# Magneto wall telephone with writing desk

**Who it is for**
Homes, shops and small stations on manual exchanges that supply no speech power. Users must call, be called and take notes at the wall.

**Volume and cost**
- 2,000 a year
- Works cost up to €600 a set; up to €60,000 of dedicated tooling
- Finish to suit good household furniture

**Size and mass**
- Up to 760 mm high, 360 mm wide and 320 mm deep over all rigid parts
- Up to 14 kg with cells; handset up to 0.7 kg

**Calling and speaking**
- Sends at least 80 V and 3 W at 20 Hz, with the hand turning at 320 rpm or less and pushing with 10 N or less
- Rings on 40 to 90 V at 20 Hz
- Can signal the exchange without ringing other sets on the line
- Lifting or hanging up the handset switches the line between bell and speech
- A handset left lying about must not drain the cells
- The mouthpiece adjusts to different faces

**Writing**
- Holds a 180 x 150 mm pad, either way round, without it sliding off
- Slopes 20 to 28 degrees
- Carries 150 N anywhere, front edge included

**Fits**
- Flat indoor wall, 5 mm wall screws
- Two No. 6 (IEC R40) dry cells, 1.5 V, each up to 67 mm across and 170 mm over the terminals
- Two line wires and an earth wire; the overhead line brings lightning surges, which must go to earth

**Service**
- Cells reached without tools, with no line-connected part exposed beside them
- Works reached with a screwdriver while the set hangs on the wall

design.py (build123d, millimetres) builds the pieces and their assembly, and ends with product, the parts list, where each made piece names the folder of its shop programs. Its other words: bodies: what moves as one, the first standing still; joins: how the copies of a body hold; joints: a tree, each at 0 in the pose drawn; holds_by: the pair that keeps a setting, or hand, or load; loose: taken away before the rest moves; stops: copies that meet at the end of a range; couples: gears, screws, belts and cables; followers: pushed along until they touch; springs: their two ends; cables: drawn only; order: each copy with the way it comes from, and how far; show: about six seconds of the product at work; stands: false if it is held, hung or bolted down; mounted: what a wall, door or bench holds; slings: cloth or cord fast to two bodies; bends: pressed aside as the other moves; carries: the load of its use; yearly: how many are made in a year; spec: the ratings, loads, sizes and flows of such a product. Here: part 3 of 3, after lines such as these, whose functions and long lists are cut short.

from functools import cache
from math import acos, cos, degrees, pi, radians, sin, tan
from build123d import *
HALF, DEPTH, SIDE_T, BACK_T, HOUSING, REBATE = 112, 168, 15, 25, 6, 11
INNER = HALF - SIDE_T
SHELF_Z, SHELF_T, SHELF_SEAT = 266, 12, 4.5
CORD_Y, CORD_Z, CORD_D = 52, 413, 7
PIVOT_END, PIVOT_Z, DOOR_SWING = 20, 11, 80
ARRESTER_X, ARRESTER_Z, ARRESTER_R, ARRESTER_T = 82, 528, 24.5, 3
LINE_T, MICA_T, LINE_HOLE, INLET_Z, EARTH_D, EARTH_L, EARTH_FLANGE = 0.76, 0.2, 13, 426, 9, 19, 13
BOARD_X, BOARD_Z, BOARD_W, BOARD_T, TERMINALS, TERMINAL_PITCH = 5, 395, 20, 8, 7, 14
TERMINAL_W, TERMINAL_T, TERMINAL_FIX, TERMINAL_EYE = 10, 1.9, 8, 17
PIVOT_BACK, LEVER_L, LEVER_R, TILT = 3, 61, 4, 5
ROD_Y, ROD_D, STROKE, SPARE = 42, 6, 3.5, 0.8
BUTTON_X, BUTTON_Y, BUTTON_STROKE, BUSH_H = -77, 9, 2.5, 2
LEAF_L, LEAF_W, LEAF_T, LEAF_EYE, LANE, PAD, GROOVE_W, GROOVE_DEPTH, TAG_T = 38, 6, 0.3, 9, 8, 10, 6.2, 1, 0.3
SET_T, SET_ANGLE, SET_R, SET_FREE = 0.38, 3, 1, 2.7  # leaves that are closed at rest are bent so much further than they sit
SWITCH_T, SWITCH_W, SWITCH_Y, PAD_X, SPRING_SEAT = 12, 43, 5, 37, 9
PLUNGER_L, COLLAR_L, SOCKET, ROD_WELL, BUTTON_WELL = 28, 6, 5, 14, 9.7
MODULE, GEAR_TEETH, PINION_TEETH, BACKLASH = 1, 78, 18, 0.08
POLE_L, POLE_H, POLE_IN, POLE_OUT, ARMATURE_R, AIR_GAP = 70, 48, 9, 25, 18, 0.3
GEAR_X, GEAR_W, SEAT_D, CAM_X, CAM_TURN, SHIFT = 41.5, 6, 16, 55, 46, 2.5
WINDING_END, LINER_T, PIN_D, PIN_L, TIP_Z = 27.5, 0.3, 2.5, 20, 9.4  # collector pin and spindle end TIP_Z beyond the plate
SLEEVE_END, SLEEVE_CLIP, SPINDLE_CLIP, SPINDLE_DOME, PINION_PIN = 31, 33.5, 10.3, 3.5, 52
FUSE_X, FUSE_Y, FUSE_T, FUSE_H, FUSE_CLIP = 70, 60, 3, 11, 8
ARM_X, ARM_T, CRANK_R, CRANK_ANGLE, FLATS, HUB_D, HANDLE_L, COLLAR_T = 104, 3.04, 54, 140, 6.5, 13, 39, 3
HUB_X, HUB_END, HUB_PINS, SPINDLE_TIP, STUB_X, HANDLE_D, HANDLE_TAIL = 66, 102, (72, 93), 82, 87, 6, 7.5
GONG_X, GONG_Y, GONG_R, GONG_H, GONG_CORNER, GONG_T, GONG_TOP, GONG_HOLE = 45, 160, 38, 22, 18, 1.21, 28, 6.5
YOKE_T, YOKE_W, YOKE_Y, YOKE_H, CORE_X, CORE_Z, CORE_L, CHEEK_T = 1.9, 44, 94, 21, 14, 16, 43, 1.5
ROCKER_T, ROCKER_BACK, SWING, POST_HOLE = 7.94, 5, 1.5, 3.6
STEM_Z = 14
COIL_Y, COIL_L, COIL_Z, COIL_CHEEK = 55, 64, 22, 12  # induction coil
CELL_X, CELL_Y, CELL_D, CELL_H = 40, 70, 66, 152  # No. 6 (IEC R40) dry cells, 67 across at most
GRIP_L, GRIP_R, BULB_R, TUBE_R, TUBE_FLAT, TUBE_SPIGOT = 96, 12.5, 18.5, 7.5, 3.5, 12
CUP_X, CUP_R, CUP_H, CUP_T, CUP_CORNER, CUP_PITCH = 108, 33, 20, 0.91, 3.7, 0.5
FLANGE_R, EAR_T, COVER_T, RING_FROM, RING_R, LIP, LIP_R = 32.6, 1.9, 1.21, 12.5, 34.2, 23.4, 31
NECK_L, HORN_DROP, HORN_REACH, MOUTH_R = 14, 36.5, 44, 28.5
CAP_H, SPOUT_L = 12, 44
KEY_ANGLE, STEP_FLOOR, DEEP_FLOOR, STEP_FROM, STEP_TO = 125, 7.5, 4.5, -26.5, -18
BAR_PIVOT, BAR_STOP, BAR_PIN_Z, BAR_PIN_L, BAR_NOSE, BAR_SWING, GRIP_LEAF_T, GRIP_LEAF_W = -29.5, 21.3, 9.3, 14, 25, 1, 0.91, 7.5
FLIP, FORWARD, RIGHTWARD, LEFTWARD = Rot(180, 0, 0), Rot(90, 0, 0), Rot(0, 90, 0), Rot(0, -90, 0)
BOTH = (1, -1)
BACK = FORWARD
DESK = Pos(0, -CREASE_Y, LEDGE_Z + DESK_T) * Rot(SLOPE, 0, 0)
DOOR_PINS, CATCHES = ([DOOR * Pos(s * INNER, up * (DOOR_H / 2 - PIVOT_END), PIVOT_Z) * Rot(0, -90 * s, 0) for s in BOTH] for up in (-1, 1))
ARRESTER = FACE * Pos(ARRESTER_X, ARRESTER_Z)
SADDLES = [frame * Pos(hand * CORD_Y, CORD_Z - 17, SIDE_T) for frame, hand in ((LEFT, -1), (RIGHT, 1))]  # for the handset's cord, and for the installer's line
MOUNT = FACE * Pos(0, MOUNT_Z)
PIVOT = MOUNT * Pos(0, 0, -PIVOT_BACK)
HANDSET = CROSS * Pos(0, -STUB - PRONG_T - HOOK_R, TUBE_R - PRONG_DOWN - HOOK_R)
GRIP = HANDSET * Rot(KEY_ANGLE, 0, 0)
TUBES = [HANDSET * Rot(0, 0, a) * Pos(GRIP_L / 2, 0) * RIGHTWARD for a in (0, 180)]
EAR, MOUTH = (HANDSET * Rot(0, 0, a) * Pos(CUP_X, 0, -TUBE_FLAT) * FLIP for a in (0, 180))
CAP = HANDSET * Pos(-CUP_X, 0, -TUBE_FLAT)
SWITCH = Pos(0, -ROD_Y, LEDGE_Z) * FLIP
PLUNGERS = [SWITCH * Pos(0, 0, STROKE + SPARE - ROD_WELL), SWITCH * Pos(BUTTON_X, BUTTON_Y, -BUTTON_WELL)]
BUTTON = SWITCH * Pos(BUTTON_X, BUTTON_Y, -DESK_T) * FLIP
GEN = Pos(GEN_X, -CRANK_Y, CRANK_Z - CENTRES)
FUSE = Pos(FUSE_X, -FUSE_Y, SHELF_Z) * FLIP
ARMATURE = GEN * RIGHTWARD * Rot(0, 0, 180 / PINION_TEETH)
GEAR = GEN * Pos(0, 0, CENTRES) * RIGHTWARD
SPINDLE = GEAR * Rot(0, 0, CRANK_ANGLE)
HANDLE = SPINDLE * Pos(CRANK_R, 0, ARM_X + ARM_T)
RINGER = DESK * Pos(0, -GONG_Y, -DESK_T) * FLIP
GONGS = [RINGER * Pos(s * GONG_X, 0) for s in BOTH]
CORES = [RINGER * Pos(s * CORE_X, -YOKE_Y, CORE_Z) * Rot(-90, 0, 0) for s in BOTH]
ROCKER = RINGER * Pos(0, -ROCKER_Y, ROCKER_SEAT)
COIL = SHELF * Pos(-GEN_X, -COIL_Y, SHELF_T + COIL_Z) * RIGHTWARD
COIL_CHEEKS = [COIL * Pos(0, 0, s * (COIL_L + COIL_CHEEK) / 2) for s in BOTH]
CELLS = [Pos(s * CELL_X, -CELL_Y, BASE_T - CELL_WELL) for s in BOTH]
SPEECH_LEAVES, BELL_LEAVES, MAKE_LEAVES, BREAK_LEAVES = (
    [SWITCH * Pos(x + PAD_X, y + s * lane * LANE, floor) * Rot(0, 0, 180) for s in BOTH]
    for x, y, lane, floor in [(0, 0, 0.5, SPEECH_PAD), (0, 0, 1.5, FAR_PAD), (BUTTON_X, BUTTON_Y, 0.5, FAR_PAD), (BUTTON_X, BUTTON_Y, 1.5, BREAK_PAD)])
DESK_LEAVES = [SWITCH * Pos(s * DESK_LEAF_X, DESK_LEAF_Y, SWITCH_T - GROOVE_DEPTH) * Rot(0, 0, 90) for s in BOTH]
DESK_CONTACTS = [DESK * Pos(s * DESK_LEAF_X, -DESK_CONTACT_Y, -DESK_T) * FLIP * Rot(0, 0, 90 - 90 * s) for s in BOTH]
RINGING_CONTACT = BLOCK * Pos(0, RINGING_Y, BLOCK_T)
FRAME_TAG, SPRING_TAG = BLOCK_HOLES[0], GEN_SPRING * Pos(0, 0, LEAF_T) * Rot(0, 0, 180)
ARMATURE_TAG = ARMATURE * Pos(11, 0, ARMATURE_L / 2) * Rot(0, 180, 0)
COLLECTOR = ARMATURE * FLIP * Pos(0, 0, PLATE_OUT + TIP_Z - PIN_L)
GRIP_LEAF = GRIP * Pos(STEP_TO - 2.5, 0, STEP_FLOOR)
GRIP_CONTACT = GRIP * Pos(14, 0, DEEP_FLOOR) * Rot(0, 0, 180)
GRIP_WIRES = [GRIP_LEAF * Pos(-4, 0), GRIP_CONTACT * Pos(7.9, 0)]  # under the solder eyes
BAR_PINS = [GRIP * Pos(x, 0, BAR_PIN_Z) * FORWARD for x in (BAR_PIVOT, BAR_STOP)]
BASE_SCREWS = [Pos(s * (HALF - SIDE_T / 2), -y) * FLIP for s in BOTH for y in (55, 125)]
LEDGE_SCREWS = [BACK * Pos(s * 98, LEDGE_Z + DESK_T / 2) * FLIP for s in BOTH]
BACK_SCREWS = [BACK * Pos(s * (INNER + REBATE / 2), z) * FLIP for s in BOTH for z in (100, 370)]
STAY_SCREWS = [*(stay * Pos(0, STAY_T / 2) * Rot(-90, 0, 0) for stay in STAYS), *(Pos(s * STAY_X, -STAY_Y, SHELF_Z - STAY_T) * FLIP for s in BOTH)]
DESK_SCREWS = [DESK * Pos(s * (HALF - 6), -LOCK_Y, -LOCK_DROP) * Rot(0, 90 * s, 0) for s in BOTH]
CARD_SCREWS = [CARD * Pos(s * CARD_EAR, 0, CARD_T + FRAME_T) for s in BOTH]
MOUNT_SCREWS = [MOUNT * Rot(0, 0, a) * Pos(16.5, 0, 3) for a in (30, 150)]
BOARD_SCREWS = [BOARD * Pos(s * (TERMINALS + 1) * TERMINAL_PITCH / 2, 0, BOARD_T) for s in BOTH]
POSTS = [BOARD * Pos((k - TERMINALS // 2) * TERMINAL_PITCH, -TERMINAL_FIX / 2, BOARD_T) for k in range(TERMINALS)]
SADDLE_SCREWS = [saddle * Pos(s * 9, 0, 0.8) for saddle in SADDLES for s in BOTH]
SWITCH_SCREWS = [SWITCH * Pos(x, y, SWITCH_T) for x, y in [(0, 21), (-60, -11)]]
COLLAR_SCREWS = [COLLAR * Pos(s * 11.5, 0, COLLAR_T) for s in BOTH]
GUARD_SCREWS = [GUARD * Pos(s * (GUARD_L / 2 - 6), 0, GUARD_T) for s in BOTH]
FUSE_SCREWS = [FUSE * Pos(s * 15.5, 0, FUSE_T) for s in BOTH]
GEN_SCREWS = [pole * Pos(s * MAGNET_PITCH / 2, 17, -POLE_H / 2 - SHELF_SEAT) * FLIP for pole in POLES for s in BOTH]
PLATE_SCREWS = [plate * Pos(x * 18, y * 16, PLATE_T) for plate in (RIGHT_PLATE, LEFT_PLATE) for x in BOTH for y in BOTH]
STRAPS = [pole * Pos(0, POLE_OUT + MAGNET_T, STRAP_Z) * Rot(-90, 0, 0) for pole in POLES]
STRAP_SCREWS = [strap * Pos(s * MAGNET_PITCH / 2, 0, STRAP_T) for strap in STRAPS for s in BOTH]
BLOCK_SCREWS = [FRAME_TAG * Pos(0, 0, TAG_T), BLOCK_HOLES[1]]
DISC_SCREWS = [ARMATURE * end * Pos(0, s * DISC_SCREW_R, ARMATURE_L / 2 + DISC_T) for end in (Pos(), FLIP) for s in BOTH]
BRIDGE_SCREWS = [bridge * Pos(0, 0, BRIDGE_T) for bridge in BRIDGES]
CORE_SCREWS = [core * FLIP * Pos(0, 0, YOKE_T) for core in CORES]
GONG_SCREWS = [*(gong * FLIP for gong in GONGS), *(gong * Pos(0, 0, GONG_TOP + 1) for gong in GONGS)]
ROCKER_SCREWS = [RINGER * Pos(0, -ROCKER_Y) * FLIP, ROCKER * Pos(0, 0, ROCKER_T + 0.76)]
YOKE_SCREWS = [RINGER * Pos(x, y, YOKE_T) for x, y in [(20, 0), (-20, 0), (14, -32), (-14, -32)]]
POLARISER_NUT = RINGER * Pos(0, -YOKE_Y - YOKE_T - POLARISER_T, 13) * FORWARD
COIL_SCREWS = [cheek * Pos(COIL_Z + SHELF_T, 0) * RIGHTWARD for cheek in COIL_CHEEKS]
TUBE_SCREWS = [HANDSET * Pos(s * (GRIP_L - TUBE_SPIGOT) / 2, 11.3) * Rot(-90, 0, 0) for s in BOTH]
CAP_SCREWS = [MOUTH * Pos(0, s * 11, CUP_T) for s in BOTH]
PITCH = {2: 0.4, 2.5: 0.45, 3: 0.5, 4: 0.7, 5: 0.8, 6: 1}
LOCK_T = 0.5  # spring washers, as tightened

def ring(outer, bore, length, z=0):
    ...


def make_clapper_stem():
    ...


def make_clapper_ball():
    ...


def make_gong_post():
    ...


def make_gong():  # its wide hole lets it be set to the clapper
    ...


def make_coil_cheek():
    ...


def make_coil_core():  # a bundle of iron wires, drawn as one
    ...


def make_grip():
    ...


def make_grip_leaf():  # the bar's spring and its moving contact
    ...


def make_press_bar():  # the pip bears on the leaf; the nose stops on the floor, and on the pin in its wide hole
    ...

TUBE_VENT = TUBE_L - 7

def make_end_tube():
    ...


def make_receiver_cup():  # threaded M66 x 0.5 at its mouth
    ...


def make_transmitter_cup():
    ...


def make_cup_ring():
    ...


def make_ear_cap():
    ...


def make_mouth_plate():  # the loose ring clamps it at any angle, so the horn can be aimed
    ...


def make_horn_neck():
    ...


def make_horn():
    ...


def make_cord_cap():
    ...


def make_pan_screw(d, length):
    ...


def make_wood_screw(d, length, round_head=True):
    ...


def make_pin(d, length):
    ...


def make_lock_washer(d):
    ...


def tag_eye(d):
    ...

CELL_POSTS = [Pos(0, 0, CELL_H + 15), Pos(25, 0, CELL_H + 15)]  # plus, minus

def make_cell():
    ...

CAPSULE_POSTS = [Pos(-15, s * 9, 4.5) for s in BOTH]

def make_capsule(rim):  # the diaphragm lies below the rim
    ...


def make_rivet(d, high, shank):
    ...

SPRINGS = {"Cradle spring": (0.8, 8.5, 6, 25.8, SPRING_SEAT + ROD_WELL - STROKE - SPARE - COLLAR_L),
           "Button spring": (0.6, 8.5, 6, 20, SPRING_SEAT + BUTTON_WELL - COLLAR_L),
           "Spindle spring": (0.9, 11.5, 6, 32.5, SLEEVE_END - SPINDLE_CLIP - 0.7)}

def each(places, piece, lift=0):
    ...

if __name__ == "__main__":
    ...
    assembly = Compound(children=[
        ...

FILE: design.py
        ROCKER * Pos(0, 0, ROCKER_T + 0.26) * ring(7, 3.2, 0.5),  # Rocker washer-1
        *each(ROCKER_SCREWS, make_lock_washer(3)),  # Rocker lock washer
        *each(ROCKER_SCREWS, make_pan_screw(3, 8), LOCK_T),  # Rocker screw
        ROCKER * Pos(0, 6.5, 4) * Rot(-90, 0, 0) * make_clapper_stem(),  # Clapper stem-1
        RINGER * Pos(0, 0, STEM_Z) * Rot(-90, 0, 0) * make_clapper_ball(),  # Clapper ball-1

        *each(GONGS, make_gong_post(), YOKE_T),  # Gong post
        *each([gong * Pos(0, 0, GONG_TOP) * FLIP for gong in GONGS], make_gong()),  # Gong
        *each(GONGS, ring(12, 4.3, 1), GONG_TOP),  # Gong washer
        *each(GONG_SCREWS, make_lock_washer(4)),  # Gong lock washer
        *each(GONG_SCREWS, make_pan_screw(4, 10), LOCK_T),  # Gong screw
        COIL * make_coil_core(),  # Coil core-1
        *each(COIL_CHEEKS, make_coil_cheek()),  # Coil cheek
        COIL * ring(16, 10, COIL_L, -COIL_L / 2),  # Primary winding-1
        COIL * ring(26, 16, COIL_L, -COIL_L / 2),  # Secondary winding-1
        *each(COIL_SCREWS, make_wood_screw(3, 25)),  # Coil screw
        *each(CELLS, make_cell()),  # Dry cell
        GRIP * make_grip(),  # Grip-1
        GRIP * make_press_bar(),  # Press bar-1
        *each(BAR_PINS, make_pin(2, BAR_PIN_L), -BAR_PIN_L / 2),  # Bar pin

        GRIP_LEAF * make_grip_leaf(),  # Grip leaf-1
        GRIP_LEAF * Pos(0, 0, GRIP_LEAF_T) * make_pan_screw(2.2, 4.5),  # Grip screw-1
        GRIP_CONTACT * Pos(0, 0, TAG_T) * make_rivet(4, 1.2, 2.5),  # Grip contact-1
        *each(TUBES, make_end_tube()),  # End tube
        *each(TUBE_SCREWS, make_pan_screw(2.5, 6)),  # Tube screw
        EAR * make_receiver_cup(),  # Receiver cup-1
        MOUTH * make_transmitter_cup(),  # Transmitter cup-1
        EAR * make_capsule(LIP - EAR_T),  # Receiver-1
        MOUTH * make_capsule(LIP - COVER_T),  # Transmitter-1
        *each([EAR, MOUTH], make_cup_ring()),  # Cup ring
        EAR * Pos(0, 0, LIP - EAR_T) * make_ear_cap(),  # Ear cap-1
        MOUTH * Pos(0, 0, LIP - COVER_T) * make_mouth_plate(),  # Mouth plate-1
        MOUTH * Pos(0, 0, LIP) * make_horn_neck(),  # Horn neck-1
        CAP * Pos(0, 0, -LIP - NECK_L) * make_horn(),  # Horn-1
        CAP * make_cord_cap(),  # Cord cap-1
        *each(CAP_SCREWS, make_pan_screw(2.9, 9.5)),  # Cap screw
    ])


def at(frame, *point):
    return [round(v, 3) for v in (frame * Pos(*point)).position] if point else at(frame, 0, 0, 0)


def axis(frame, length=1):
    return [round(length * v, 5) for v in Plane(frame).z_dir]


def copies(name, count, first=1):
    return [f"{name}-{k}" for k in range(first, first + count)]


def made(material, finish, *names, **more):
    return {name: {"folder": name.lower().replace(" ", "_"), "material": material, "finish": finish, **more} for name in names}


def bought(what, *names, **more):
    return {name: {"bought": what, **more} for name in names}


def thread(male, d, pitch, start, end):
    return [{"male": male, "d": d, "pitch": pitch, "from": [0, 0, start], "to": [0, 0, end]}]


def round_head(d, length, finish, *names):
    return bought(f"slotted round head wood screw {d} x {length}", *names, material="mild steel", finish=finish, threads=thread(True, d, -0.45 * d, 0, -length))


def winding(what, name, grams):
    return bought(f"silk-covered copper magnet wire, {what}", name, material="copper", finish="dark green paint", grams=grams)


def put(names, way, travel=40):
    return {"put": [names] if isinstance(names, str) else names, "from": way, "travel": travel}


def drive(name, places, travel=30, first=1):
    """One step for each copy, along the z of its place."""
    return [put(f"{name}-{k}", axis(place), travel) for k, place in enumerate(places, first)]


def locked(name, places, travel=30, first=1):
    return drive(f"{name} lock washer", places, travel, first) + drive(f"{name} screw", places, travel, first)


def group(name, *steps):
    return {"group": name, "steps": list(steps)}


def start(*names):
    return {"put": list(names)}


def wound(*names):
    return {"put": list(names), "in_place": "wound"}


def wire(*points, body="frame", d=1.2, finish="brown cloth"):
    """A wire through places or points; (body, point) where it passes to another body."""
    stops = [p if isinstance(p, tuple) else (body, p) for p in points]
    spots = [p.position if isinstance(p, Location) else Vector(p) for _, p in stops]
    ways = [(spots[min(k + 1, len(spots) - 1)] - spots[max(k - 1, 0)]).normalized() for k in range(len(spots))]
    return {"d": d, "finish": finish, "through": [[on, [round(v, 2) for v in p], [round(v, 3) for v in w]] for (on, _), p, w in zip(stops, spots, ways)]}


def tail(leaf):
    """The eye in a leaf's tail, where its wire is soldered, and a point above it."""
    return [leaf * Pos(-LEAF_EYE, 0, SET_T), leaf * Pos(-LEAF_EYE - 1, 0, 4)]


def tag(place, d=3):
    """The eye of a solder tag, and a point beyond it."""
    return [place * tag_eye(d), place * tag_eye(d) * Pos(4, 0, 1)]


def post(k):
    """The way into a terminal's solder eye."""
    return [POSTS[k] * Pos(0, TERMINAL_EYE + 2, 9), POSTS[k] * Pos(0, TERMINAL_EYE, TERMINAL_T)]


def coil_end(k, r):
    """An end of the induction coil's primary (small r) or secondary, led out along a cheek."""
    z = (COIL_L / 2 - 0.6) * BOTH[k]
    return [COIL * Pos(-r * 0.7, r * 0.7 * (1 if r > 10 else -1), z), COIL * Pos(-30, 14 if r > 10 else -8, z)]


X, Y, Z, NX, NY, NZ = [1, 0, 0], [0, 1, 0], [0, 0, 1], [-1, 0, 0], [0, -1, 0], [0, 0, -1]
WOOD, BRIGHT, BLACK = "mahogany", "nickel", "black plastic"
LINE_1, LINE_2, EARTH, RECEIVER_1, RECEIVER_2, SPEAK_1, SPEAK_2 = 6, 4, 5, 2, 3, 1, 0  # the terminals
CORD_END, CORD_START = SADDLES[0] * Pos(0, -14, CORD_D / 2), CAP * Pos(0, 0, CAP_H / 2)
BAY = [Pos(CELL_X, -40, z) for z in (SHELF_Z - 20, SHELF_Z + SHELF_T + 12)]
INLET = [BACK * Pos(ARRESTER_X, ARRESTER_Z - 14, 2.5), BACK * Pos(ARRESTER_X, INLET_Z + 8, 2.5), BACK * Pos(ARRESTER_X, INLET_Z, 8), BACK * Pos(ARRESTER_X, INLET_Z, 32)]
VENTS = [[tube * Pos(0, 0, z) for z in (-TUBE_SPIGOT, TUBE_VENT - 2)] + [tube * Pos(6.5, 0, TUBE_VENT)] for tube in TUBES]
IN_CUP = [CORD_START, MOUTH * Pos(0, 0, 3.5)]
STILES = ["Right door stile-1", "Left door stile-1"]

product = {
    "name": "Magneto wall telephone",
    "yearly": 2000,
    "pieces": {
        **made("plywood", WOOD, "Backboard", "Shelf", "Apron", "Mitre key"),
        # sides and desk are joined boards
        **made("mahogany", WOOD, "Right side", "Left side", "Desk", "Backboard edge", "Base", "Cornice", "Rail", "Ledge", "Paper stop", "Door bottom rail", "Door top rail", "Right door stile", "Left door stile"),
        **made("beech", "beech", "Cleat", "Coil cheek"),
        **made("steel DC01", "black paint", "Door panel", "Number frame"),
        **made("card", "#d9b47a card", "Number card"),
        **made("phenolic laminate", BLACK, "Door knob", "Button", "Crank collar", "Crank hub", "Crank handle", "Press bar", "Terminal board", "Switch plate", "Contact block", "Plunger",
               "Pin bush", "Cord bush", "Ringer cheek", "Screw guard"),
        **made("bakelite", BLACK, "Grip", "Horn", "Ear cap", "Cord cap"),
        **made("brass C360", BRIGHT, "Arrester disc", "Arrester washer", "Crank stub", "Mount", "Lever", "Cross bar", "Prong ball", "Rod", "Button bush", "Button stem", "End tube", "Horn neck"),
        **made("brass C360", BRIGHT, "Cup ring", threads=thread(False, 2 * CUP_R, CUP_PITCH, RING_FROM, CUP_H + 1)),
        **made("free-cutting steel 11SMnPb30", BRIGHT, "Handle screw", threads=thread(True, HANDLE_D, PITCH[HANDLE_D], 0.5, -HANDLE_TAIL)),
        **made("brass C360", "brass", "Gear", "Gong post", "Rocker post", "Clapper ball", "Earth bush"),
        **made("brass C360", "silver", "Collector pin"),
        **made("brass C260", BRIGHT, "Prong", "Mouth plate", "Gong"),
        **made("brass C260", BRIGHT, "Receiver cup", "Transmitter cup", threads=thread(True, 2 * CUP_R, CUP_PITCH, RING_FROM, CUP_H)),
        **made("brass C260", BRIGHT, "Crank arm", threads=[{"male": False, "d": HANDLE_D, "pitch": PITCH[HANDLE_D], "from": [CRANK_R, 0, 0], "to": [CRANK_R, 0, ARM_T]}]),
        **made("brass C260", "brass", "Terminal", "Line plate", "Gear end plate", "Contact end plate", "Magnet strap", "Clapper stem"),
        **made("brass C260", "silver", "Bridge"),
        **made("phosphor bronze", "silver", "Contact leaf", "Set leaf", "Grip leaf", "Generator spring", flexible=True),
        **made("mild steel S235", "zinc steel", "Pole piece", "Yoke", "Rocker"),
        **made("free-cutting steel 11SMnPb30", "steel", "Armature", "Ringer core", "Spindle", "Gear sleeve", "Pinion"),
        **made("stainless steel 303", "stainless steel", "Drive disc", "Collector disc"),
        **made("bearing steel 100Cr6", "black paint", "Magnet", "Ringer magnet"),
        **made("spring steel", "spring steel", *SPRINGS),
        **bought("plain beech pin 8 x 25", "Dowel", material="beech", finish="beech", grams=0.84),
        **bought("plain beech pin 6 x 25", "Rail dowel", material="beech", finish="beech", grams=0.48),
        **bought("WOOD 4x45", "Base screw", "Ledge screw"), **bought("WOOD 3.5x45", "Back screw"), **bought("TAPPING 2.9x9.5", "Cap screw"), **bought("TAPPING 2.2x4.5", "Grip screw"),
        **round_head(2, 10, "blackened steel", "Frame screw", "Guard screw", "Fuse screw"), **round_head(2, 12, "blackened steel", "Collar screw"),
        **round_head(2.5, 20, "blackened steel", "Desk screw", "Mount screw"), **round_head(3, 12, "zinc steel", "Clamp screw", "Stay screw"), **round_head(3, 16, "zinc steel", "Yoke screw"),
        **round_head(3, 20, "zinc steel", "Board screw"), **round_head(3, 25, "zinc steel", "Switch screw", "Coil screw"),
        **bought("brass slotted round head wood screw 3 x 12, nickel-plated", "Desk contact", material="brass", finish=BRIGHT, threads=thread(True, 3, -1.35, 0, -12)),
        # knob, disc, plate, strap and leaf screws are set with locking lacquer, which no join names
        **bought("ISO10642 M3x25", "Knob screw"), **bought("ISO10642 M3x10", "Disc screw"), **bought("ISO10642 M4x12", "Plate screw"), **bought("ISO7045 M4x16", "Strap screw"),
        **bought("ISO7045 M3x8", "Leaf screw", "Set leaf screw", "Spring screw", "Fixing screw", "Rocker screw", finish="brass"), **bought("ISO7045 M3x6", "Terminal screw", finish="brass"),
        **bought("ISO7045 M2.5x6", "Tube screw", finish="brass"), **bought("ISO7045 M2x4", "Tag screw", finish="brass"),
        **bought("ISO7045 M3x10", "Bridge screw", "Block screw"), **bought("ISO7045 M4x8", "Core screw"), **bought("ISO7045 M4x10", "Gong screw"),
        **bought("ISO7045 M4x12", "Generator screw", finish=BRIGHT), **bought("ISO7045 M5x12", "Arrester screw", finish=BRIGHT),
        **bought("STUD M3x10", "Magnet stud"), **bought("ISO4032 M3", "Magnet nut"), **bought("ISO4035 M6", "Handle nut", finish="blackened steel"),
        **bought("DIN137 M3", *(f"{name} lock washer" for name in ("Bridge", "Block", "Rocker", "Magnet"))),
        **bought("DIN137 M4", *(f"{name} lock washer" for name in ("Generator", "Core", "Gong"))),
        **bought("large or penny washer ISO7093 M4, 12 x 1, zinc steel", "Gong washer", material="mild steel", finish="zinc steel", grams=0.77),
        **bought("large or penny washer ISO7093 M3, 9 x 0.8, zinc steel", "Stay washer", material="mild steel", finish="zinc steel", grams=0.35),
        **bought("cotton webbing 15 x 1.5, cut to 300", "Door stay", material="fabric", finish="brown cloth", grams=4),
        **bought("varnished cambric tape 0.3", "Slot liner", material="fabric", finish="yellow cloth", grams=1.4),
        **bought("solder tag M3, tail bent up 45 deg", "Solder tag", material="brass, tinned", finish="tinned", grams=0.105),
        **bought("solder tag M2, straight", "Small solder tag", material="brass, tinned", finish="tinned", grams=0.06),
        **bought("ISO7089 M4", "Generator washer"),
        **bought("ISO7089 M3", "Terminal washer", "Rocker washer", finish="brass"),
        **bought("ISO2338 4x20", "Door pin"), **bought("ISO2338 3x18", "Pivot pin"), **bought("ISO2338 2x14", "Bar pin"),
        **bought("slotted spring pin ISO 8752 2.5 x 12, heavy duty, 4.38 kN", "Pinion pin", "Hub pin", material="spring steel", finish="oiled spring steel", grams=0.274, flexible=True),
        **bought("slotted spring pin ISO 8752 2.5 x 16, heavy duty, 4.38 kN", "Cam pin", material="spring steel", finish="oiled spring steel", grams=0.368, flexible=True),
        **bought("DIN6799 12", "Sleeve clip"), **bought("DIN6799 6", "Spindle clip"),
        **bought("knurled drive-in ball catch 8 x 10, sprung 6 mm ball, 6 N", "Catch body", "Catch ball", material="brass", finish="brass"),
        **bought("saddle cord clamp for 7 mm cord", "Cord clamp", material="brass", finish="brass"),
        **bought("mica washer 47 x 13.2 x 0.2, perforated", "Mica washer", material="mica", finish="grey plastic", grams=1),  # its small holes are the spark gaps, and are not drawn
        **bought("silver contact rivet 4 x 1.2, shank 2 x 2.5, 12 A", "Grip contact", "Ringing contact", material="copper", finish="silver"),
        **bought("silver contact rivet 3 x 0.8, shank 1.5 x 1.5, 5 A", "Core pip", material="copper", finish="silver"),
        **bought("bundle of annealed iron core wire 0.5 mm, 10 x 88", "Coil core", material="mild steel", finish="blackened steel", grams=45),
        **bought("No. 6 dry cell 1.5 V with screw terminals", "Dry cell", material="zinc", finish="#b89a68 paint", grams=900),
        **bought("open fuse holder for 5 x 20 mm, two screws, with 0.5 A fuse", "Fuse", material="phenolic laminate", finish=BLACK, grams=5),
        **bought("carbon transmitter capsule (microphone), 60 ohm", "Transmitter", material="brass", finish="brass", grams=40),
        **bought("magnetic receiver capsule (earphone), 2 x 40 ohm", "Receiver", material="mild steel", finish="blackened steel", grams=55),
        **winding("armature coil 0.14 mm, 3600 turns, 500 ohm", "Armature winding", 65), **winding("ringer coil 0.125 mm, 7500 turns, 500 ohm", "Ringer winding", 40),
        **winding("coil 0.6 mm, 400 turns, 1 ohm", "Primary winding", 40), **winding("coil 0.35 mm, 1400 turns, 17 ohm", "Secondary winding", 85),
    },
    "bodies": {
        "frame": ["Backboard-1"],
        "door": ["Door bottom rail-1", "Door top rail-1", *STILES, *copies("Mitre key", 4), "Door panel-1", "Door knob-1", "Knob screw-1", *copies("Door pin", 2),
                 *copies("Stay washer", 2), *copies("Stay screw", 2)],
        "right ball": ["Catch ball-1"], "left ball": ["Catch ball-2"],
        "gear": ["Gear-1", "Gear sleeve-1", "Sleeve clip-1", "Spindle spring-1"],
        "spindle": ["Spindle-1", "Cam pin-1", "Spindle clip-1", "Crank hub-1", *copies("Hub pin", 2), "Crank stub-1", "Crank arm-1", "Handle screw-1", "Handle nut-1"],
        "handle": ["Crank handle-1"],
        "armature": ["Armature-1", "Slot liner-1", "Armature winding-1", "Drive disc-1", "Collector disc-1", *copies("Disc screw", 4), "Small solder tag-2", "Tag screw-1",
                     "Pin bush-1", "Collector pin-1", "Pinion-1", "Pinion pin-1"],
        "clapper": ["Rocker-1", "Clapper stem-1", "Clapper ball-1"],
        "cradle": ["Lever-1", "Cross bar-1", *copies("Prong ball", 2), *copies("Prong", 2)],
        "rod": ["Rod-1", "Plunger-1", "Bridge-1", "Bridge lock washer-1", "Bridge screw-1"],
        "button": ["Button-1", "Button stem-1", "Plunger-2", "Bridge-2", "Bridge lock washer-2", "Bridge screw-2"],
        "handset": ["Grip-1", *copies("Bar pin", 2), "Small solder tag-3", "Grip contact-1", "Grip leaf-1", "Grip screw-1", *copies("End tube", 2), *copies("Tube screw", 2), "Receiver cup-1", "Transmitter cup-1",
                    "Receiver-1", "Transmitter-1", *copies("Cup ring", 2), "Ear cap-1", "Mouth plate-1", "Horn neck-1", "Horn-1", "Cord cap-1", *copies("Cap screw", 2)],
        "press bar": ["Press bar-1"],
    },
    "joins": [
        *[[side, other, "glue"] for side in ("Right side-1", "Left side-1") for other in ("Backboard-1", "Shelf-1", "Apron-1", "Rail-1")],
        *[[dowel, other, "glue"] for dowel in copies("Dowel", 2) for other in ("Cornice-1", "Backboard-1")],
        *[[f"Rail dowel-{k}", other, "glue"] for k, side in enumerate(("Right side-1", "Left side-1"), 1) for other in (side, "Rail-1")],
        *[[piece, "Backboard-1", "glue"] for piece in ("Cornice-1", *copies("Backboard edge", 2))], *[[piece, "Desk-1", "glue"] for piece in ("Cleat-1", "Cleat-2", "Paper stop-1")],
        *[[f"Mitre key-{(k + j) % 4 + 1}", member, "glue"] for k, member in enumerate(("Door bottom rail-1", STILES[0], "Door top rail-1", STILES[1])) for j in (0, 1)],
        *[[pin, member, "glue"] for pin, member in zip(copies("Door pin", 2), STILES)],
        ["Catch body-1", "Right side-1", "press"], ["Catch body-2", "Left side-1", "press"], ["Button bush-1", "Ledge-1", "glue"], ["Cord bush-1", "Left side-1", "glue"],
        *[[plate, "Backboard-1", "glue"] for plate in copies("Line plate", 2)], ["Earth bush-1", "Backboard-1", "press"],
        *[[cell, "Base-1", "rests"] for cell in copies("Dry cell", 2)],
        ["Pivot pin-1", "Mount-1", "press"],  # a light push fit, which the recess in the backboard shuts in at both ends
        *[[piece, "Cross bar-1", "solder"] for piece in ("Lever-1", "Prong ball-1", "Prong ball-2")],
        *[[f"Prong-{k}", f"Prong ball-{k}", "solder"] for k in (1, 2)],
        ["Rod-1", "Plunger-1", "glue"], ["Button stem-1", "Plunger-2", "glue"], ["Button-1", "Button stem-1", "glue"],
        *[[magnet, strap, "clamp"] for magnet in copies("Magnet", 3) for strap in copies("Magnet strap", 2)],  # each strap presses the legs on its pole piece
        ["Slot liner-1", "Armature-1", "linked"], ["Armature winding-1", "Slot liner-1", "linked"], ["Pin bush-1", "Collector disc-1", "glue"], ["Collector pin-1", "Pin bush-1", "glue"],
        ["Pinion pin-1", "Drive disc-1", "press"], ["Pinion pin-1", "Pinion-1", "press"], ["Gear-1", "Gear sleeve-1", "press"], ["Cam pin-1", "Spindle-1", "press"],
        ["Hub pin-1", "Spindle-1", "press"], ["Hub pin-2", "Crank stub-1", "press"], *[[pin, "Crank hub-1", "press"] for pin in copies("Hub pin", 2)],
        ["Crank stub-1", "Crank arm-1", "solder"], ["Magnet stud-1", "Yoke-1", "press"],
        ["Ringing contact-1", "Contact block-1", "glue"], ["Small solder tag-1", "Ringing contact-1", "solder"], ["Small solder tag-3", "Grip contact-1", "solder"],
        *[[f"Core pip-{k}", f"Ringer core-{k}", "solder"] for k in (1, 2)], ["Clapper stem-1", "Rocker-1", "solder"], ["Clapper stem-1", "Clapper ball-1", "solder"],
        *[[f"Ringer winding-{k}", f"Ringer core-{k}", "linked"] for k in (1, 2)],
        ["Primary winding-1", "Coil core-1", "linked"], ["Secondary winding-1", "Primary winding-1", "linked"], *[[cheek, "Coil core-1", "glue"] for cheek in copies("Coil cheek", 2)],
        ["End tube-1", "Receiver cup-1", "solder"], ["End tube-2", "Transmitter cup-1", "solder"], ["Horn neck-1", "Mouth plate-1", "solder"], ["Horn-1", "Horn neck-1", "glue"],
        *[[piece, "Grip-1", "glue"] for piece in ("Bar pin-1", "Bar pin-2", "Grip contact-1")],
    ],

    "joints": [
        # the magnets and the friction of the gears hold the crank where it is let go
        {"name": "crank", "type": "hinge", "on": "frame", "moves": "gear", "at": at(GEAR, 0, 0, POLE_L / 2), "axis": NX, "holds_by": "hand"},
        {"name": "cam", "type": "screw", "on": "gear", "moves": "spindle", "at": at(GEAR, 0, 0, CAM_X), "axis": NX, "pitch": -360 * SHIFT / CAM_TURN, "range": [0, CAM_TURN]},
        {"name": "handle", "type": "hinge", "on": "spindle", "moves": "handle", "at": at(HANDLE), "axis": X},
        {"name": "armature", "type": "hinge", "on": "frame", "moves": "armature", "at": at(GEN), "axis": NX},
        # the ringing current swings the clapper, and the magnet holds it at either end
        {"name": "clapper", "type": "hinge", "on": "frame", "moves": "clapper", "at": at(ROCKER), "axis": axis(ROCKER), "range": [-SWING, SWING], "holds_by": "load"},
        # the handset's weight holds the cradle down, and the spring lifts it through the rod
        {"name": "cradle", "type": "hinge", "on": "frame", "moves": "cradle", "at": at(PIVOT), "axis": NX, "range": [0, 2 * TILT], "holds_by": "load"},
        {"name": "rod", "type": "slide", "on": "frame", "moves": "rod", "at": at(SWITCH), "axis": Z, "range": [0, STROKE]},
        {"name": "handset", "type": "slide", "on": "cradle", "moves": "handset", "at": at(HANDSET), "axis": [0, -1, 1], "range": [0, 130], "loose": True},
        {"name": "press bar", "type": "hinge", "on": "handset", "moves": "press bar", "at": at(BAR_PINS[0]), "axis": axis(BAR_PINS[0], -1), "range": [0, BAR_SWING]},
        {"name": "button", "type": "slide", "on": "frame", "moves": "button", "at": at(BUTTON), "axis": NZ, "range": [0, BUTTON_STROKE]},
        # the ball catches hold the door shut at 0, and it hangs open on its two stays
        {"name": "door", "type": "hinge", "on": "frame", "moves": "door", "at": at(DOOR_PINS[0]), "axis": X, "range": [0, DOOR_SWING], "holds_by": "hand"},
        *[{"name": ball, "type": "slide", "on": "frame", "moves": ball, "at": at(catch), "axis": axis(catch, -1), "range": [0, 1.5]} for ball, catch in zip(("right ball", "left ball"), CATCHES)],
    ],
    "stops": [
        *[{"joint": "cam", "at": end, "between": ["Cam pin-1", "Gear sleeve-1"]} for end in (0, CAM_TURN)],
        *[{"joint": "cradle", "at": end, "between": ["Lever-1", "Mount-1"]} for end in (0, 2 * TILT)],
        {"joint": "press bar", "at": 0, "between": ["Press bar-1", "Bar pin-2"]}, {"joint": "press bar", "at": BAR_SWING, "between": ["Press bar-1", "Grip-1"]},
        {"joint": "clapper", "at": -SWING, "between": ["Rocker-1", "Core pip-1"]}, {"joint": "clapper", "at": SWING, "between": ["Rocker-1", "Core pip-2"]},
        {"joint": "button", "at": 0, "between": ["Plunger-2", "Ledge-1"]}, {"joint": "button", "at": BUTTON_STROKE, "between": ["Button stem-1", "Button bush-1"]},
        {"joint": "door", "at": 0, "between": ["Door top rail-1", "Shelf-1"]},
    ],
    "couples": [{"follows": "armature", "drive": "crank", "ratio": -GEAR_TEETH / PINION_TEETH, "between": ["Pinion-1", "Gear-1"]}],
    "followers": [{"joint": "rod", "between": ["Rod-1", "Lever-1"], "toward": 1},
                  *[{"joint": ball, "between": [f"Catch ball-{k}", STILES[k - 1]], "toward": -1} for k, ball in enumerate(("right ball", "left ball"), 1)]],
    "slings": [[stay, "frame", "door"] for stay in copies("Door stay", 2)],
    "bends": [*[[f"{leaf}-{k}", f"Bridge-{(k + 1) // 2}"] for leaf in ("Contact leaf", "Set leaf") for k in (1, 2, 3, 4)],
              ["Generator spring-1", "Spindle-1"], ["Grip leaf-1", "Press bar-1"]],

    "springs": [
        {"copy": "Cradle spring-1", "from": ["rod", at(PLUNGERS[0], 0, 0, COLLAR_L)], "to": ["frame", at(SWITCH, 0, 0, SPRING_SEAT)]},
        {"copy": "Button spring-1", "from": ["button", at(PLUNGERS[1], 0, 0, COLLAR_L)], "to": ["frame", at(SWITCH, BUTTON_X, BUTTON_Y, SPRING_SEAT)]},
        {"copy": "Spindle spring-1", "from": ["spindle", at(SPINDLE, 0, 0, SPINDLE_CLIP + 0.7)], "to": ["gear", at(SPINDLE, 0, 0, SLEEVE_END)]},
    ],
    "cables": [
        # the four-core handset cord
        wire(("handset", CORD_START), ("handset", CORD_START * Pos(-SPOUT_L + 6, 0)), ("handset", CORD_START * Pos(-SPOUT_L - 8, 0, -16)),
             *[Pos(*p) for p in [(-163, -107, 480), (-172, -128, 280), (-178, -150, 40), (-184, -176, -120), (-180, -166, -166), (-166, -122, -140), (-160, -108, -20), (-142, -72, 356)]],
             *[Pos(x, -CORD_Y, CORD_Z) for x in (-HALF - 8, -HALF + 2, -INNER - 2)], SADDLES[0] * Pos(0, 9, CORD_D / 2), SADDLES[0] * Pos(0, 0, CORD_D / 2), CORD_END, d=CORD_D, finish="black cloth"),
        *[wire(CORD_END, POSTS[k] * Pos(-4, -18, 3), POSTS[k] * Pos(0, -3, TERMINAL_T + 0.6)) for k in (RECEIVER_1, RECEIVER_2, SPEAK_1, SPEAK_2)],
        wire(CORD_START, MOUTH * Pos(0, 0, 2.5), CAP_SCREWS[0] * Pos(0, -2.1, 0.6), body="handset", finish="black cloth"),  # the cord's stay, tied under a cap screw
        # in the handset: the receiver, and the transmitter in series with the press bar
        *[wire(*IN_CUP, *VENTS[1][::-1], *VENTS[0], EAR * spot, body="handset") for spot in CAPSULE_POSTS],
        wire(*IN_CUP, MOUTH * CAPSULE_POSTS[0], body="handset"),
        *[wire(*source, *VENTS[1][::-1], eye * Pos(0, 0, -floor), eye * Pos(0, 0, -1.5), eye * Pos(0, 0, TAG_T), body="handset")
          for source, eye, floor in zip(([MOUTH * CAPSULE_POSTS[1]], IN_CUP), GRIP_WIRES, (STEP_FLOOR, DEEP_FLOOR))],
        # the armature winding: one end to the frame, the other to the collector pin
        wire(ARMATURE * Pos(6, 5, WINDING_END), ARMATURE * Pos(4, 3, WINDING_END + 1.2), ARMATURE_TAG * tag_eye(2), body="armature", d=0.6),
        wire(ARMATURE * Pos(6, 5, -WINDING_END), COLLECTOR * Pos(1.5, -1, -0.8), COLLECTOR, body="armature", d=0.6),
        # ringing: line 1, cradle, generator, ringer, button; at rest the generator is shorted, and in cranking the ringer
        wire(*tail(BELL_LEAVES[0]), *post(LINE_1)),
        wire(*tail(BELL_LEAVES[1]), Pos(-20, -50, 425), Pos(-55, -100, 400), Pos(-55, -135, 365), *tag(FRAME_TAG)[::-1]),
        wire(*tag(SPRING_TAG), Pos(-48, -100, 330), Pos(-40, -70, 400), *tail(DESK_LEAVES[1])[::-1]),
        wire(*tag(RINGING_CONTACT, 2), Pos(-34, -130, 375), Pos(-34, -80, 415), *tail(BREAK_LEAVES[0])[::-1]),
        wire(*tail(DESK_LEAVES[0]), Pos(0, -66, 432), *tail(BREAK_LEAVES[0])[::-1]),
        # the ringer's leads end on two contacts under the desk, which so lifts off with no wire on it
        *[wire(*tag(contact), core * Pos(s * 16, -4, -6), core * Pos(s * 11, 0, 4)) for contact, core, s in zip(DESK_CONTACTS, CORES, BOTH)],
        wire(CORES[1] * Pos(11, 0, 36), RINGER * Pos(0, -58, CORE_Z + 4), CORES[0] * Pos(-11, 0, 36)),
        # the button takes the generator off line 2 and puts it to earth, to call the exchange alone
        wire(*tail(BREAK_LEAVES[0]), *tail(MAKE_LEAVES[0])[::-1]), wire(*tail(BREAK_LEAVES[1]), *post(LINE_2)), wire(*tail(MAKE_LEAVES[1]), *post(EARTH)),
        # speech: line 1, cradle, secondary, receiver, line 2
        wire(*tail(SPEECH_LEAVES[0]), *post(LINE_1)), wire(*tail(SPEECH_LEAVES[1]), *coil_end(0, 13)[::-1]),
        wire(*coil_end(1, 13), *post(RECEIVER_1)), wire(*post(RECEIVER_2)[::-1], *post(LINE_2)),
        # the local loop, which nowhere touches the line: cells, fuse, primary, transmitter, press bar
        wire(CELLS[0] * CELL_POSTS[0], FUSE * Pos(-FUSE_CLIP, 0, FUSE_H + 8), FUSE * Pos(-FUSE_CLIP, 0, FUSE_H)),
        wire(FUSE * Pos(FUSE_CLIP, 0, FUSE_H), FUSE * Pos(FUSE_CLIP, 0, FUSE_H + 8), Pos(56, -48, 232), *BAY, *coil_end(0, 8)[::-1]), wire(*coil_end(1, 8), *post(SPEAK_1)),
        wire(CELLS[0] * CELL_POSTS[1], CELLS[0] * Pos(-10, -20, CELL_H + 35), CELLS[1] * CELL_POSTS[0]),
        wire(CELLS[1] * CELL_POSTS[1], *BAY, *post(SPEAK_2)),
        # the arrester joins both lines to earth across the mica
        *[wire(ARRESTER * Pos(s * LINE_HOLE, 0), ARRESTER * Pos(s * LINE_HOLE, 0, -20), ARRESTER * Pos(s * 7, -4, -22.5), *INLET, *post(k)) for s, k in ((1, LINE_1), (-1, LINE_2))],
        wire(ARRESTER * Pos(0, 0, -EARTH_L), ARRESTER * Pos(0, -3, -22.5), *INLET, *post(EARTH)),
    ],
    "order": [
        group("door", start("Door bottom rail-1"), put("Door panel-1", Z, 220), put(STILES[0], X), put(STILES[1], NX), put("Door top rail-1", Z),
              *[put(f"Mitre key-{k}", [x, 0, z]) for k, (x, z) in enumerate([(-1, -1), (1, -1), (1, 1), (-1, 1)], 1)],
              put("Door knob-1", NY), put("Knob screw-1", Y), put("Door pin-1", X), put("Door pin-2", NX),
              put(copies("Door stay", 2), Y), put(copies("Stay washer", 2), Y, 5), *drive("Stay screw", STAY_SCREWS[:2], 13)),
        group("right side", start("Right side-1"), put(["Catch body-1", "Catch ball-1"], NX), put("Rail dowel-1", NX), put("Cord clamp-2", NX), *drive("Clamp screw", SADDLE_SCREWS[2:], first=3)),
        group("backboard", start("Backboard-1"), put("Backboard edge-1", X), put("Backboard edge-2", NX), put("Earth bush-1", NY)),
        start("Left side-1"), put(["Catch body-2", "Catch ball-2"], X), put("Rail dowel-2", X), put("Cord bush-1", NX), put("Cord clamp-1", X), *drive("Clamp screw", SADDLE_SCREWS[:2]),
        put("@backboard", X), put("Shelf-1", X), put("Rail-1", X), put("Apron-1", X), put("@door", X), put("@right side", X), *drive("Back screw", BACK_SCREWS, 50),
        put(copies("Stay washer", 2, 3), NZ, 300), *drive("Stay screw", STAY_SCREWS[2:], 300, first=3),
        put(copies("Dowel", 2), Z), put("Cornice-1", Z),
        put(copies("Line plate", 2), NY), put("Mica washer-1", NY), put("Arrester disc-1", NY), put("Arrester washer-1", NY), put("Arrester screw-1", NY),
        group("terminals", start("Terminal board-1"), *[put(copies(name, TERMINALS), NY) for name in ("Terminal", "Fixing screw", "Terminal washer", "Terminal screw")]),
        put("@terminals", NY), *drive("Board screw", BOARD_SCREWS),
        group("coil", start("Coil core-1"), put("Coil cheek-1", X), put("Coil cheek-2", NX), wound("Primary winding-1"), wound("Secondary winding-1")),
        put("@coil", Z, 200), *drive("Coil screw", COIL_SCREWS, 300),
        group("drive end", start("Drive disc-1"), put("Small solder tag-2", NX), put("Tag screw-1", NX)),
        group("collector end", start("Collector disc-1"), put("Pin bush-1", NX), put("Collector pin-1", NX)),
        group("armature", start("Armature-1"), wound("Slot liner-1"), wound("Armature winding-1"), put("@drive end", X), put("@collector end", NX), *drive("Disc screw", DISC_SCREWS)),
        group("gear", start("Gear sleeve-1"), put("Gear-1", X)),
        group("generator", start("Contact end plate-1"), put(copies("Pole piece", 2), X), *drive("Plate screw", PLATE_SCREWS[4:], first=5), put("@armature", X, 90),
              put("Gear end plate-1", X), *drive("Plate screw", PLATE_SCREWS[:4]), put("@gear", X), put("Sleeve clip-1", axis(SPINDLE * LEFTWARD)),
              put("Pinion-1", X), put("Pinion pin-1", axis(ARMATURE * RIGHTWARD)), put("Spindle spring-1", Z), put("Spindle-1", X, 170),
              put("Spindle clip-1", axis(SPINDLE * LEFTWARD)), put("Cam pin-1", axis(SPINDLE * RIGHTWARD)),
              *[put(name, NX) for name in ("Contact block-1", "Solder tag-3", "Small solder tag-1", "Ringing contact-1")], *locked("Block", BLOCK_SCREWS),
              *[put(name, NX) for name in ("Generator spring-1", "Solder tag-4", "Spring screw-1")],
              put(copies("Magnet", 3), Z, 110), *drive("Magnet strap", STRAPS), *drive("Strap screw", STRAP_SCREWS)),
        {"put": ["@generator"], "path": [[-10, 0, 0], [0, 0, 210]]}, put(copies("Generator washer", 4), NZ, 300), *locked("Generator", GEN_SCREWS, 300),
        put("Screw guard-1", NZ, 300), *drive("Guard screw", GUARD_SCREWS, 300), put("Fuse-1", NZ, 300), *drive("Fuse screw", FUSE_SCREWS, 300), put("Crank collar-1", X), *drive("Collar screw", COLLAR_SCREWS),
        group("crank", start("Crank arm-1"), put("Crank stub-1", NX), put("Crank hub-1", NX), put("Hub pin-2", axis(SPINDLE * RIGHTWARD)),
              put("Crank handle-1", X), put("Handle screw-1", X, 55), put("Handle nut-1", NX)),
        put("@crank", X), put("Hub pin-1", axis(SPINDLE * RIGHTWARD)),
        group("rod", start("Plunger-1"), put("Rod-1", Z)),
        group("ledge", start("Ledge-1"), put("Button bush-1", Z), put("@rod", NZ, 170), put("Plunger-2", NZ), put("Button stem-1", Z), put("Button-1", Z),
              put(["Cradle spring-1", "Button spring-1"], NZ), put("Switch plate-1", NZ), *drive("Switch screw", SWITCH_SCREWS),
              put(copies("Contact leaf", 2) + copies("Set leaf", 4, 3), NZ), put(copies("Leaf screw", 2) + copies("Set leaf screw", 4, 3), NZ),
              put(copies("Bridge", 2), NZ), *locked("Bridge", BRIDGE_SCREWS),
              put(copies("Contact leaf", 2, 3) + copies("Set leaf", 2), NZ), put(copies("Leaf screw", 2, 3) + copies("Set leaf screw", 2), NZ)),
        put("@ledge", NY, 260), *drive("Ledge screw", LEDGE_SCREWS, 50),
        group("cradle", start("Cross bar-1"), put("Lever-1", X, 80), put("Prong ball-1", X), put("Prong ball-2", NX), put(copies("Prong", 2), NY)),
        group("mount", start("Mount-1"), put("@cradle", axis(MOUNT), 50), put("Pivot pin-1", X)),
        {"put": ["@mount"], "path": [[0, 0, 6.8], [0, -10.5, 0], [0, 0, 12], [0, -40, 0]]}, *drive("Mount screw", MOUNT_SCREWS),
        put("Number card-1", NY), put("Number frame-1", NY), *drive("Frame screw", CARD_SCREWS),
        *[group(f"ringer coil {k}", start(f"Ringer core-{k}"), put(f"Core pip-{k}", axis(CORES[0])),
                *[put(f"Ringer cheek-{j}", axis(CORES[0], -1), 50) for j in (2 * k, 2 * k - 1)], wound(f"Ringer winding-{k}")) for k in (1, 2)],
        group("clapper", start("Rocker-1"), put("Clapper stem-1", axis(CORES[0])), put("Clapper ball-1", axis(CORES[0]))),
        group("rocker", start("Rocker post-1"), put("@clapper", axis(RINGER)), put("Rocker washer-1", axis(RINGER)), *locked("Rocker", ROCKER_SCREWS[1:], first=2)),
        group("ringer", start("Yoke-1"), put("Magnet stud-1", axis(CORES[0]), 15), *[put(f"@ringer coil {k}", axis(RINGER)) for k in (1, 2)], *locked("Core", CORE_SCREWS),
              {"put": ["Ringer magnet-1"], "path": [axis(POLARISER_NUT, 8.5), axis(RINGER, 40)]}, put("Magnet lock washer-1", axis(POLARISER_NUT)), put("Magnet nut-1", axis(POLARISER_NUT)),
              put("@rocker", X, 80), *locked("Rocker", ROCKER_SCREWS[:1]), put(copies("Gong post", 2), axis(RINGER)), *locked("Gong", GONG_SCREWS[:2])),

        group("desk", start("Desk-1"), put("Paper stop-1", axis(DESK)), put(copies("Cleat", 2), axis(RINGER)), put("@ringer", axis(RINGER)), *drive("Yoke screw", YOKE_SCREWS),
              *[put(copies(name, 2), axis(RINGER)) for name in ("Solder tag", "Desk contact", "Gong", "Gong washer")], *locked("Gong", GONG_SCREWS[2:], first=3)),
        {"put": ["@desk"], "path": [axis(DESK, 60), [0, -200, 0]]}, *drive("Desk screw", DESK_SCREWS),
        group("base", start("Base-1"), put(copies("Dry cell", 2), Z)), put("@base", NZ, 200), *drive("Base screw", BASE_SCREWS, 50),
        group("ear end", start("Receiver cup-1"), put("End tube-1", Z), put("Receiver-1", NZ), put("Ear cap-1", NZ), put("Cup ring-1", NZ)),
        group("cover", start("Mouth plate-1"), put("Horn neck-1", NZ)),
        group("mouth end", start("Transmitter cup-1"), put("End tube-2", Z), put("Cord cap-1", Z), *drive("Cap screw", CAP_SCREWS), put("Transmitter-1", NZ), put("@cover", NZ),
              put("Cup ring-2", NZ), put("Horn-1", NZ)),
        group("handset", start("Grip-1"), *[put(name, axis(GRIP)) for name in ("Small solder tag-3", "Grip contact-1", "Grip leaf-1", "Grip screw-1", "Press bar-1")], *drive("Bar pin", BAR_PINS),
              put("@ear end", X), put("@mouth end", NX), *drive("Tube screw", TUBE_SCREWS)),
        put("@handset", [0, -1, 1], 160),
    ],
    "show": [
        {"move": {"cam": CAM_TURN, "button": BUTTON_STROKE}, "seconds": 0.2},
        {"move": {"crank": 1080}, "seconds": 1.6, "steady": True},
        {"move": {"cam": 0, "button": 0}, "seconds": 0.2},
        *[{"move": {"clapper": s * SWING}, "seconds": 0.1} for s in (1, -1, 0)],
        {"move": {"handset": 90}, "seconds": 0.9},
        {"move": {"cradle": 2 * TILT, "press bar": BAR_SWING}, "seconds": 0.4},
        {"move": {"cradle": 0, "press bar": 0}, "seconds": 0.4},
        {"move": {"handset": 0}, "seconds": 0.8},
        {"move": {"door": DOOR_SWING}, "seconds": 0.7},
        {"move": {"door": 0}, "seconds": 0.7},
    ],
    "stands": False,
    "mounted": ["Backboard-1"],  # by four 5 mm wall screws
    "carries": [{"on": ["Desk-1"], "newtons": 150}],
    "spec": {"volts": 3, "size": [None, None, 686],  # the cells' volts; the generator gives some 90 V at 20 Hz while it is cranked
             "work": [{"drive": "crank", "by": "hand", "out": "armature", "travel": 360 * GEAR_TEETH / PINION_TEETH, "newtons": 48}],  # 3 W at 20 Hz, and as much in losses
             "loads": [{"joint": "crank", "newton_metres": 0.8}]},
}
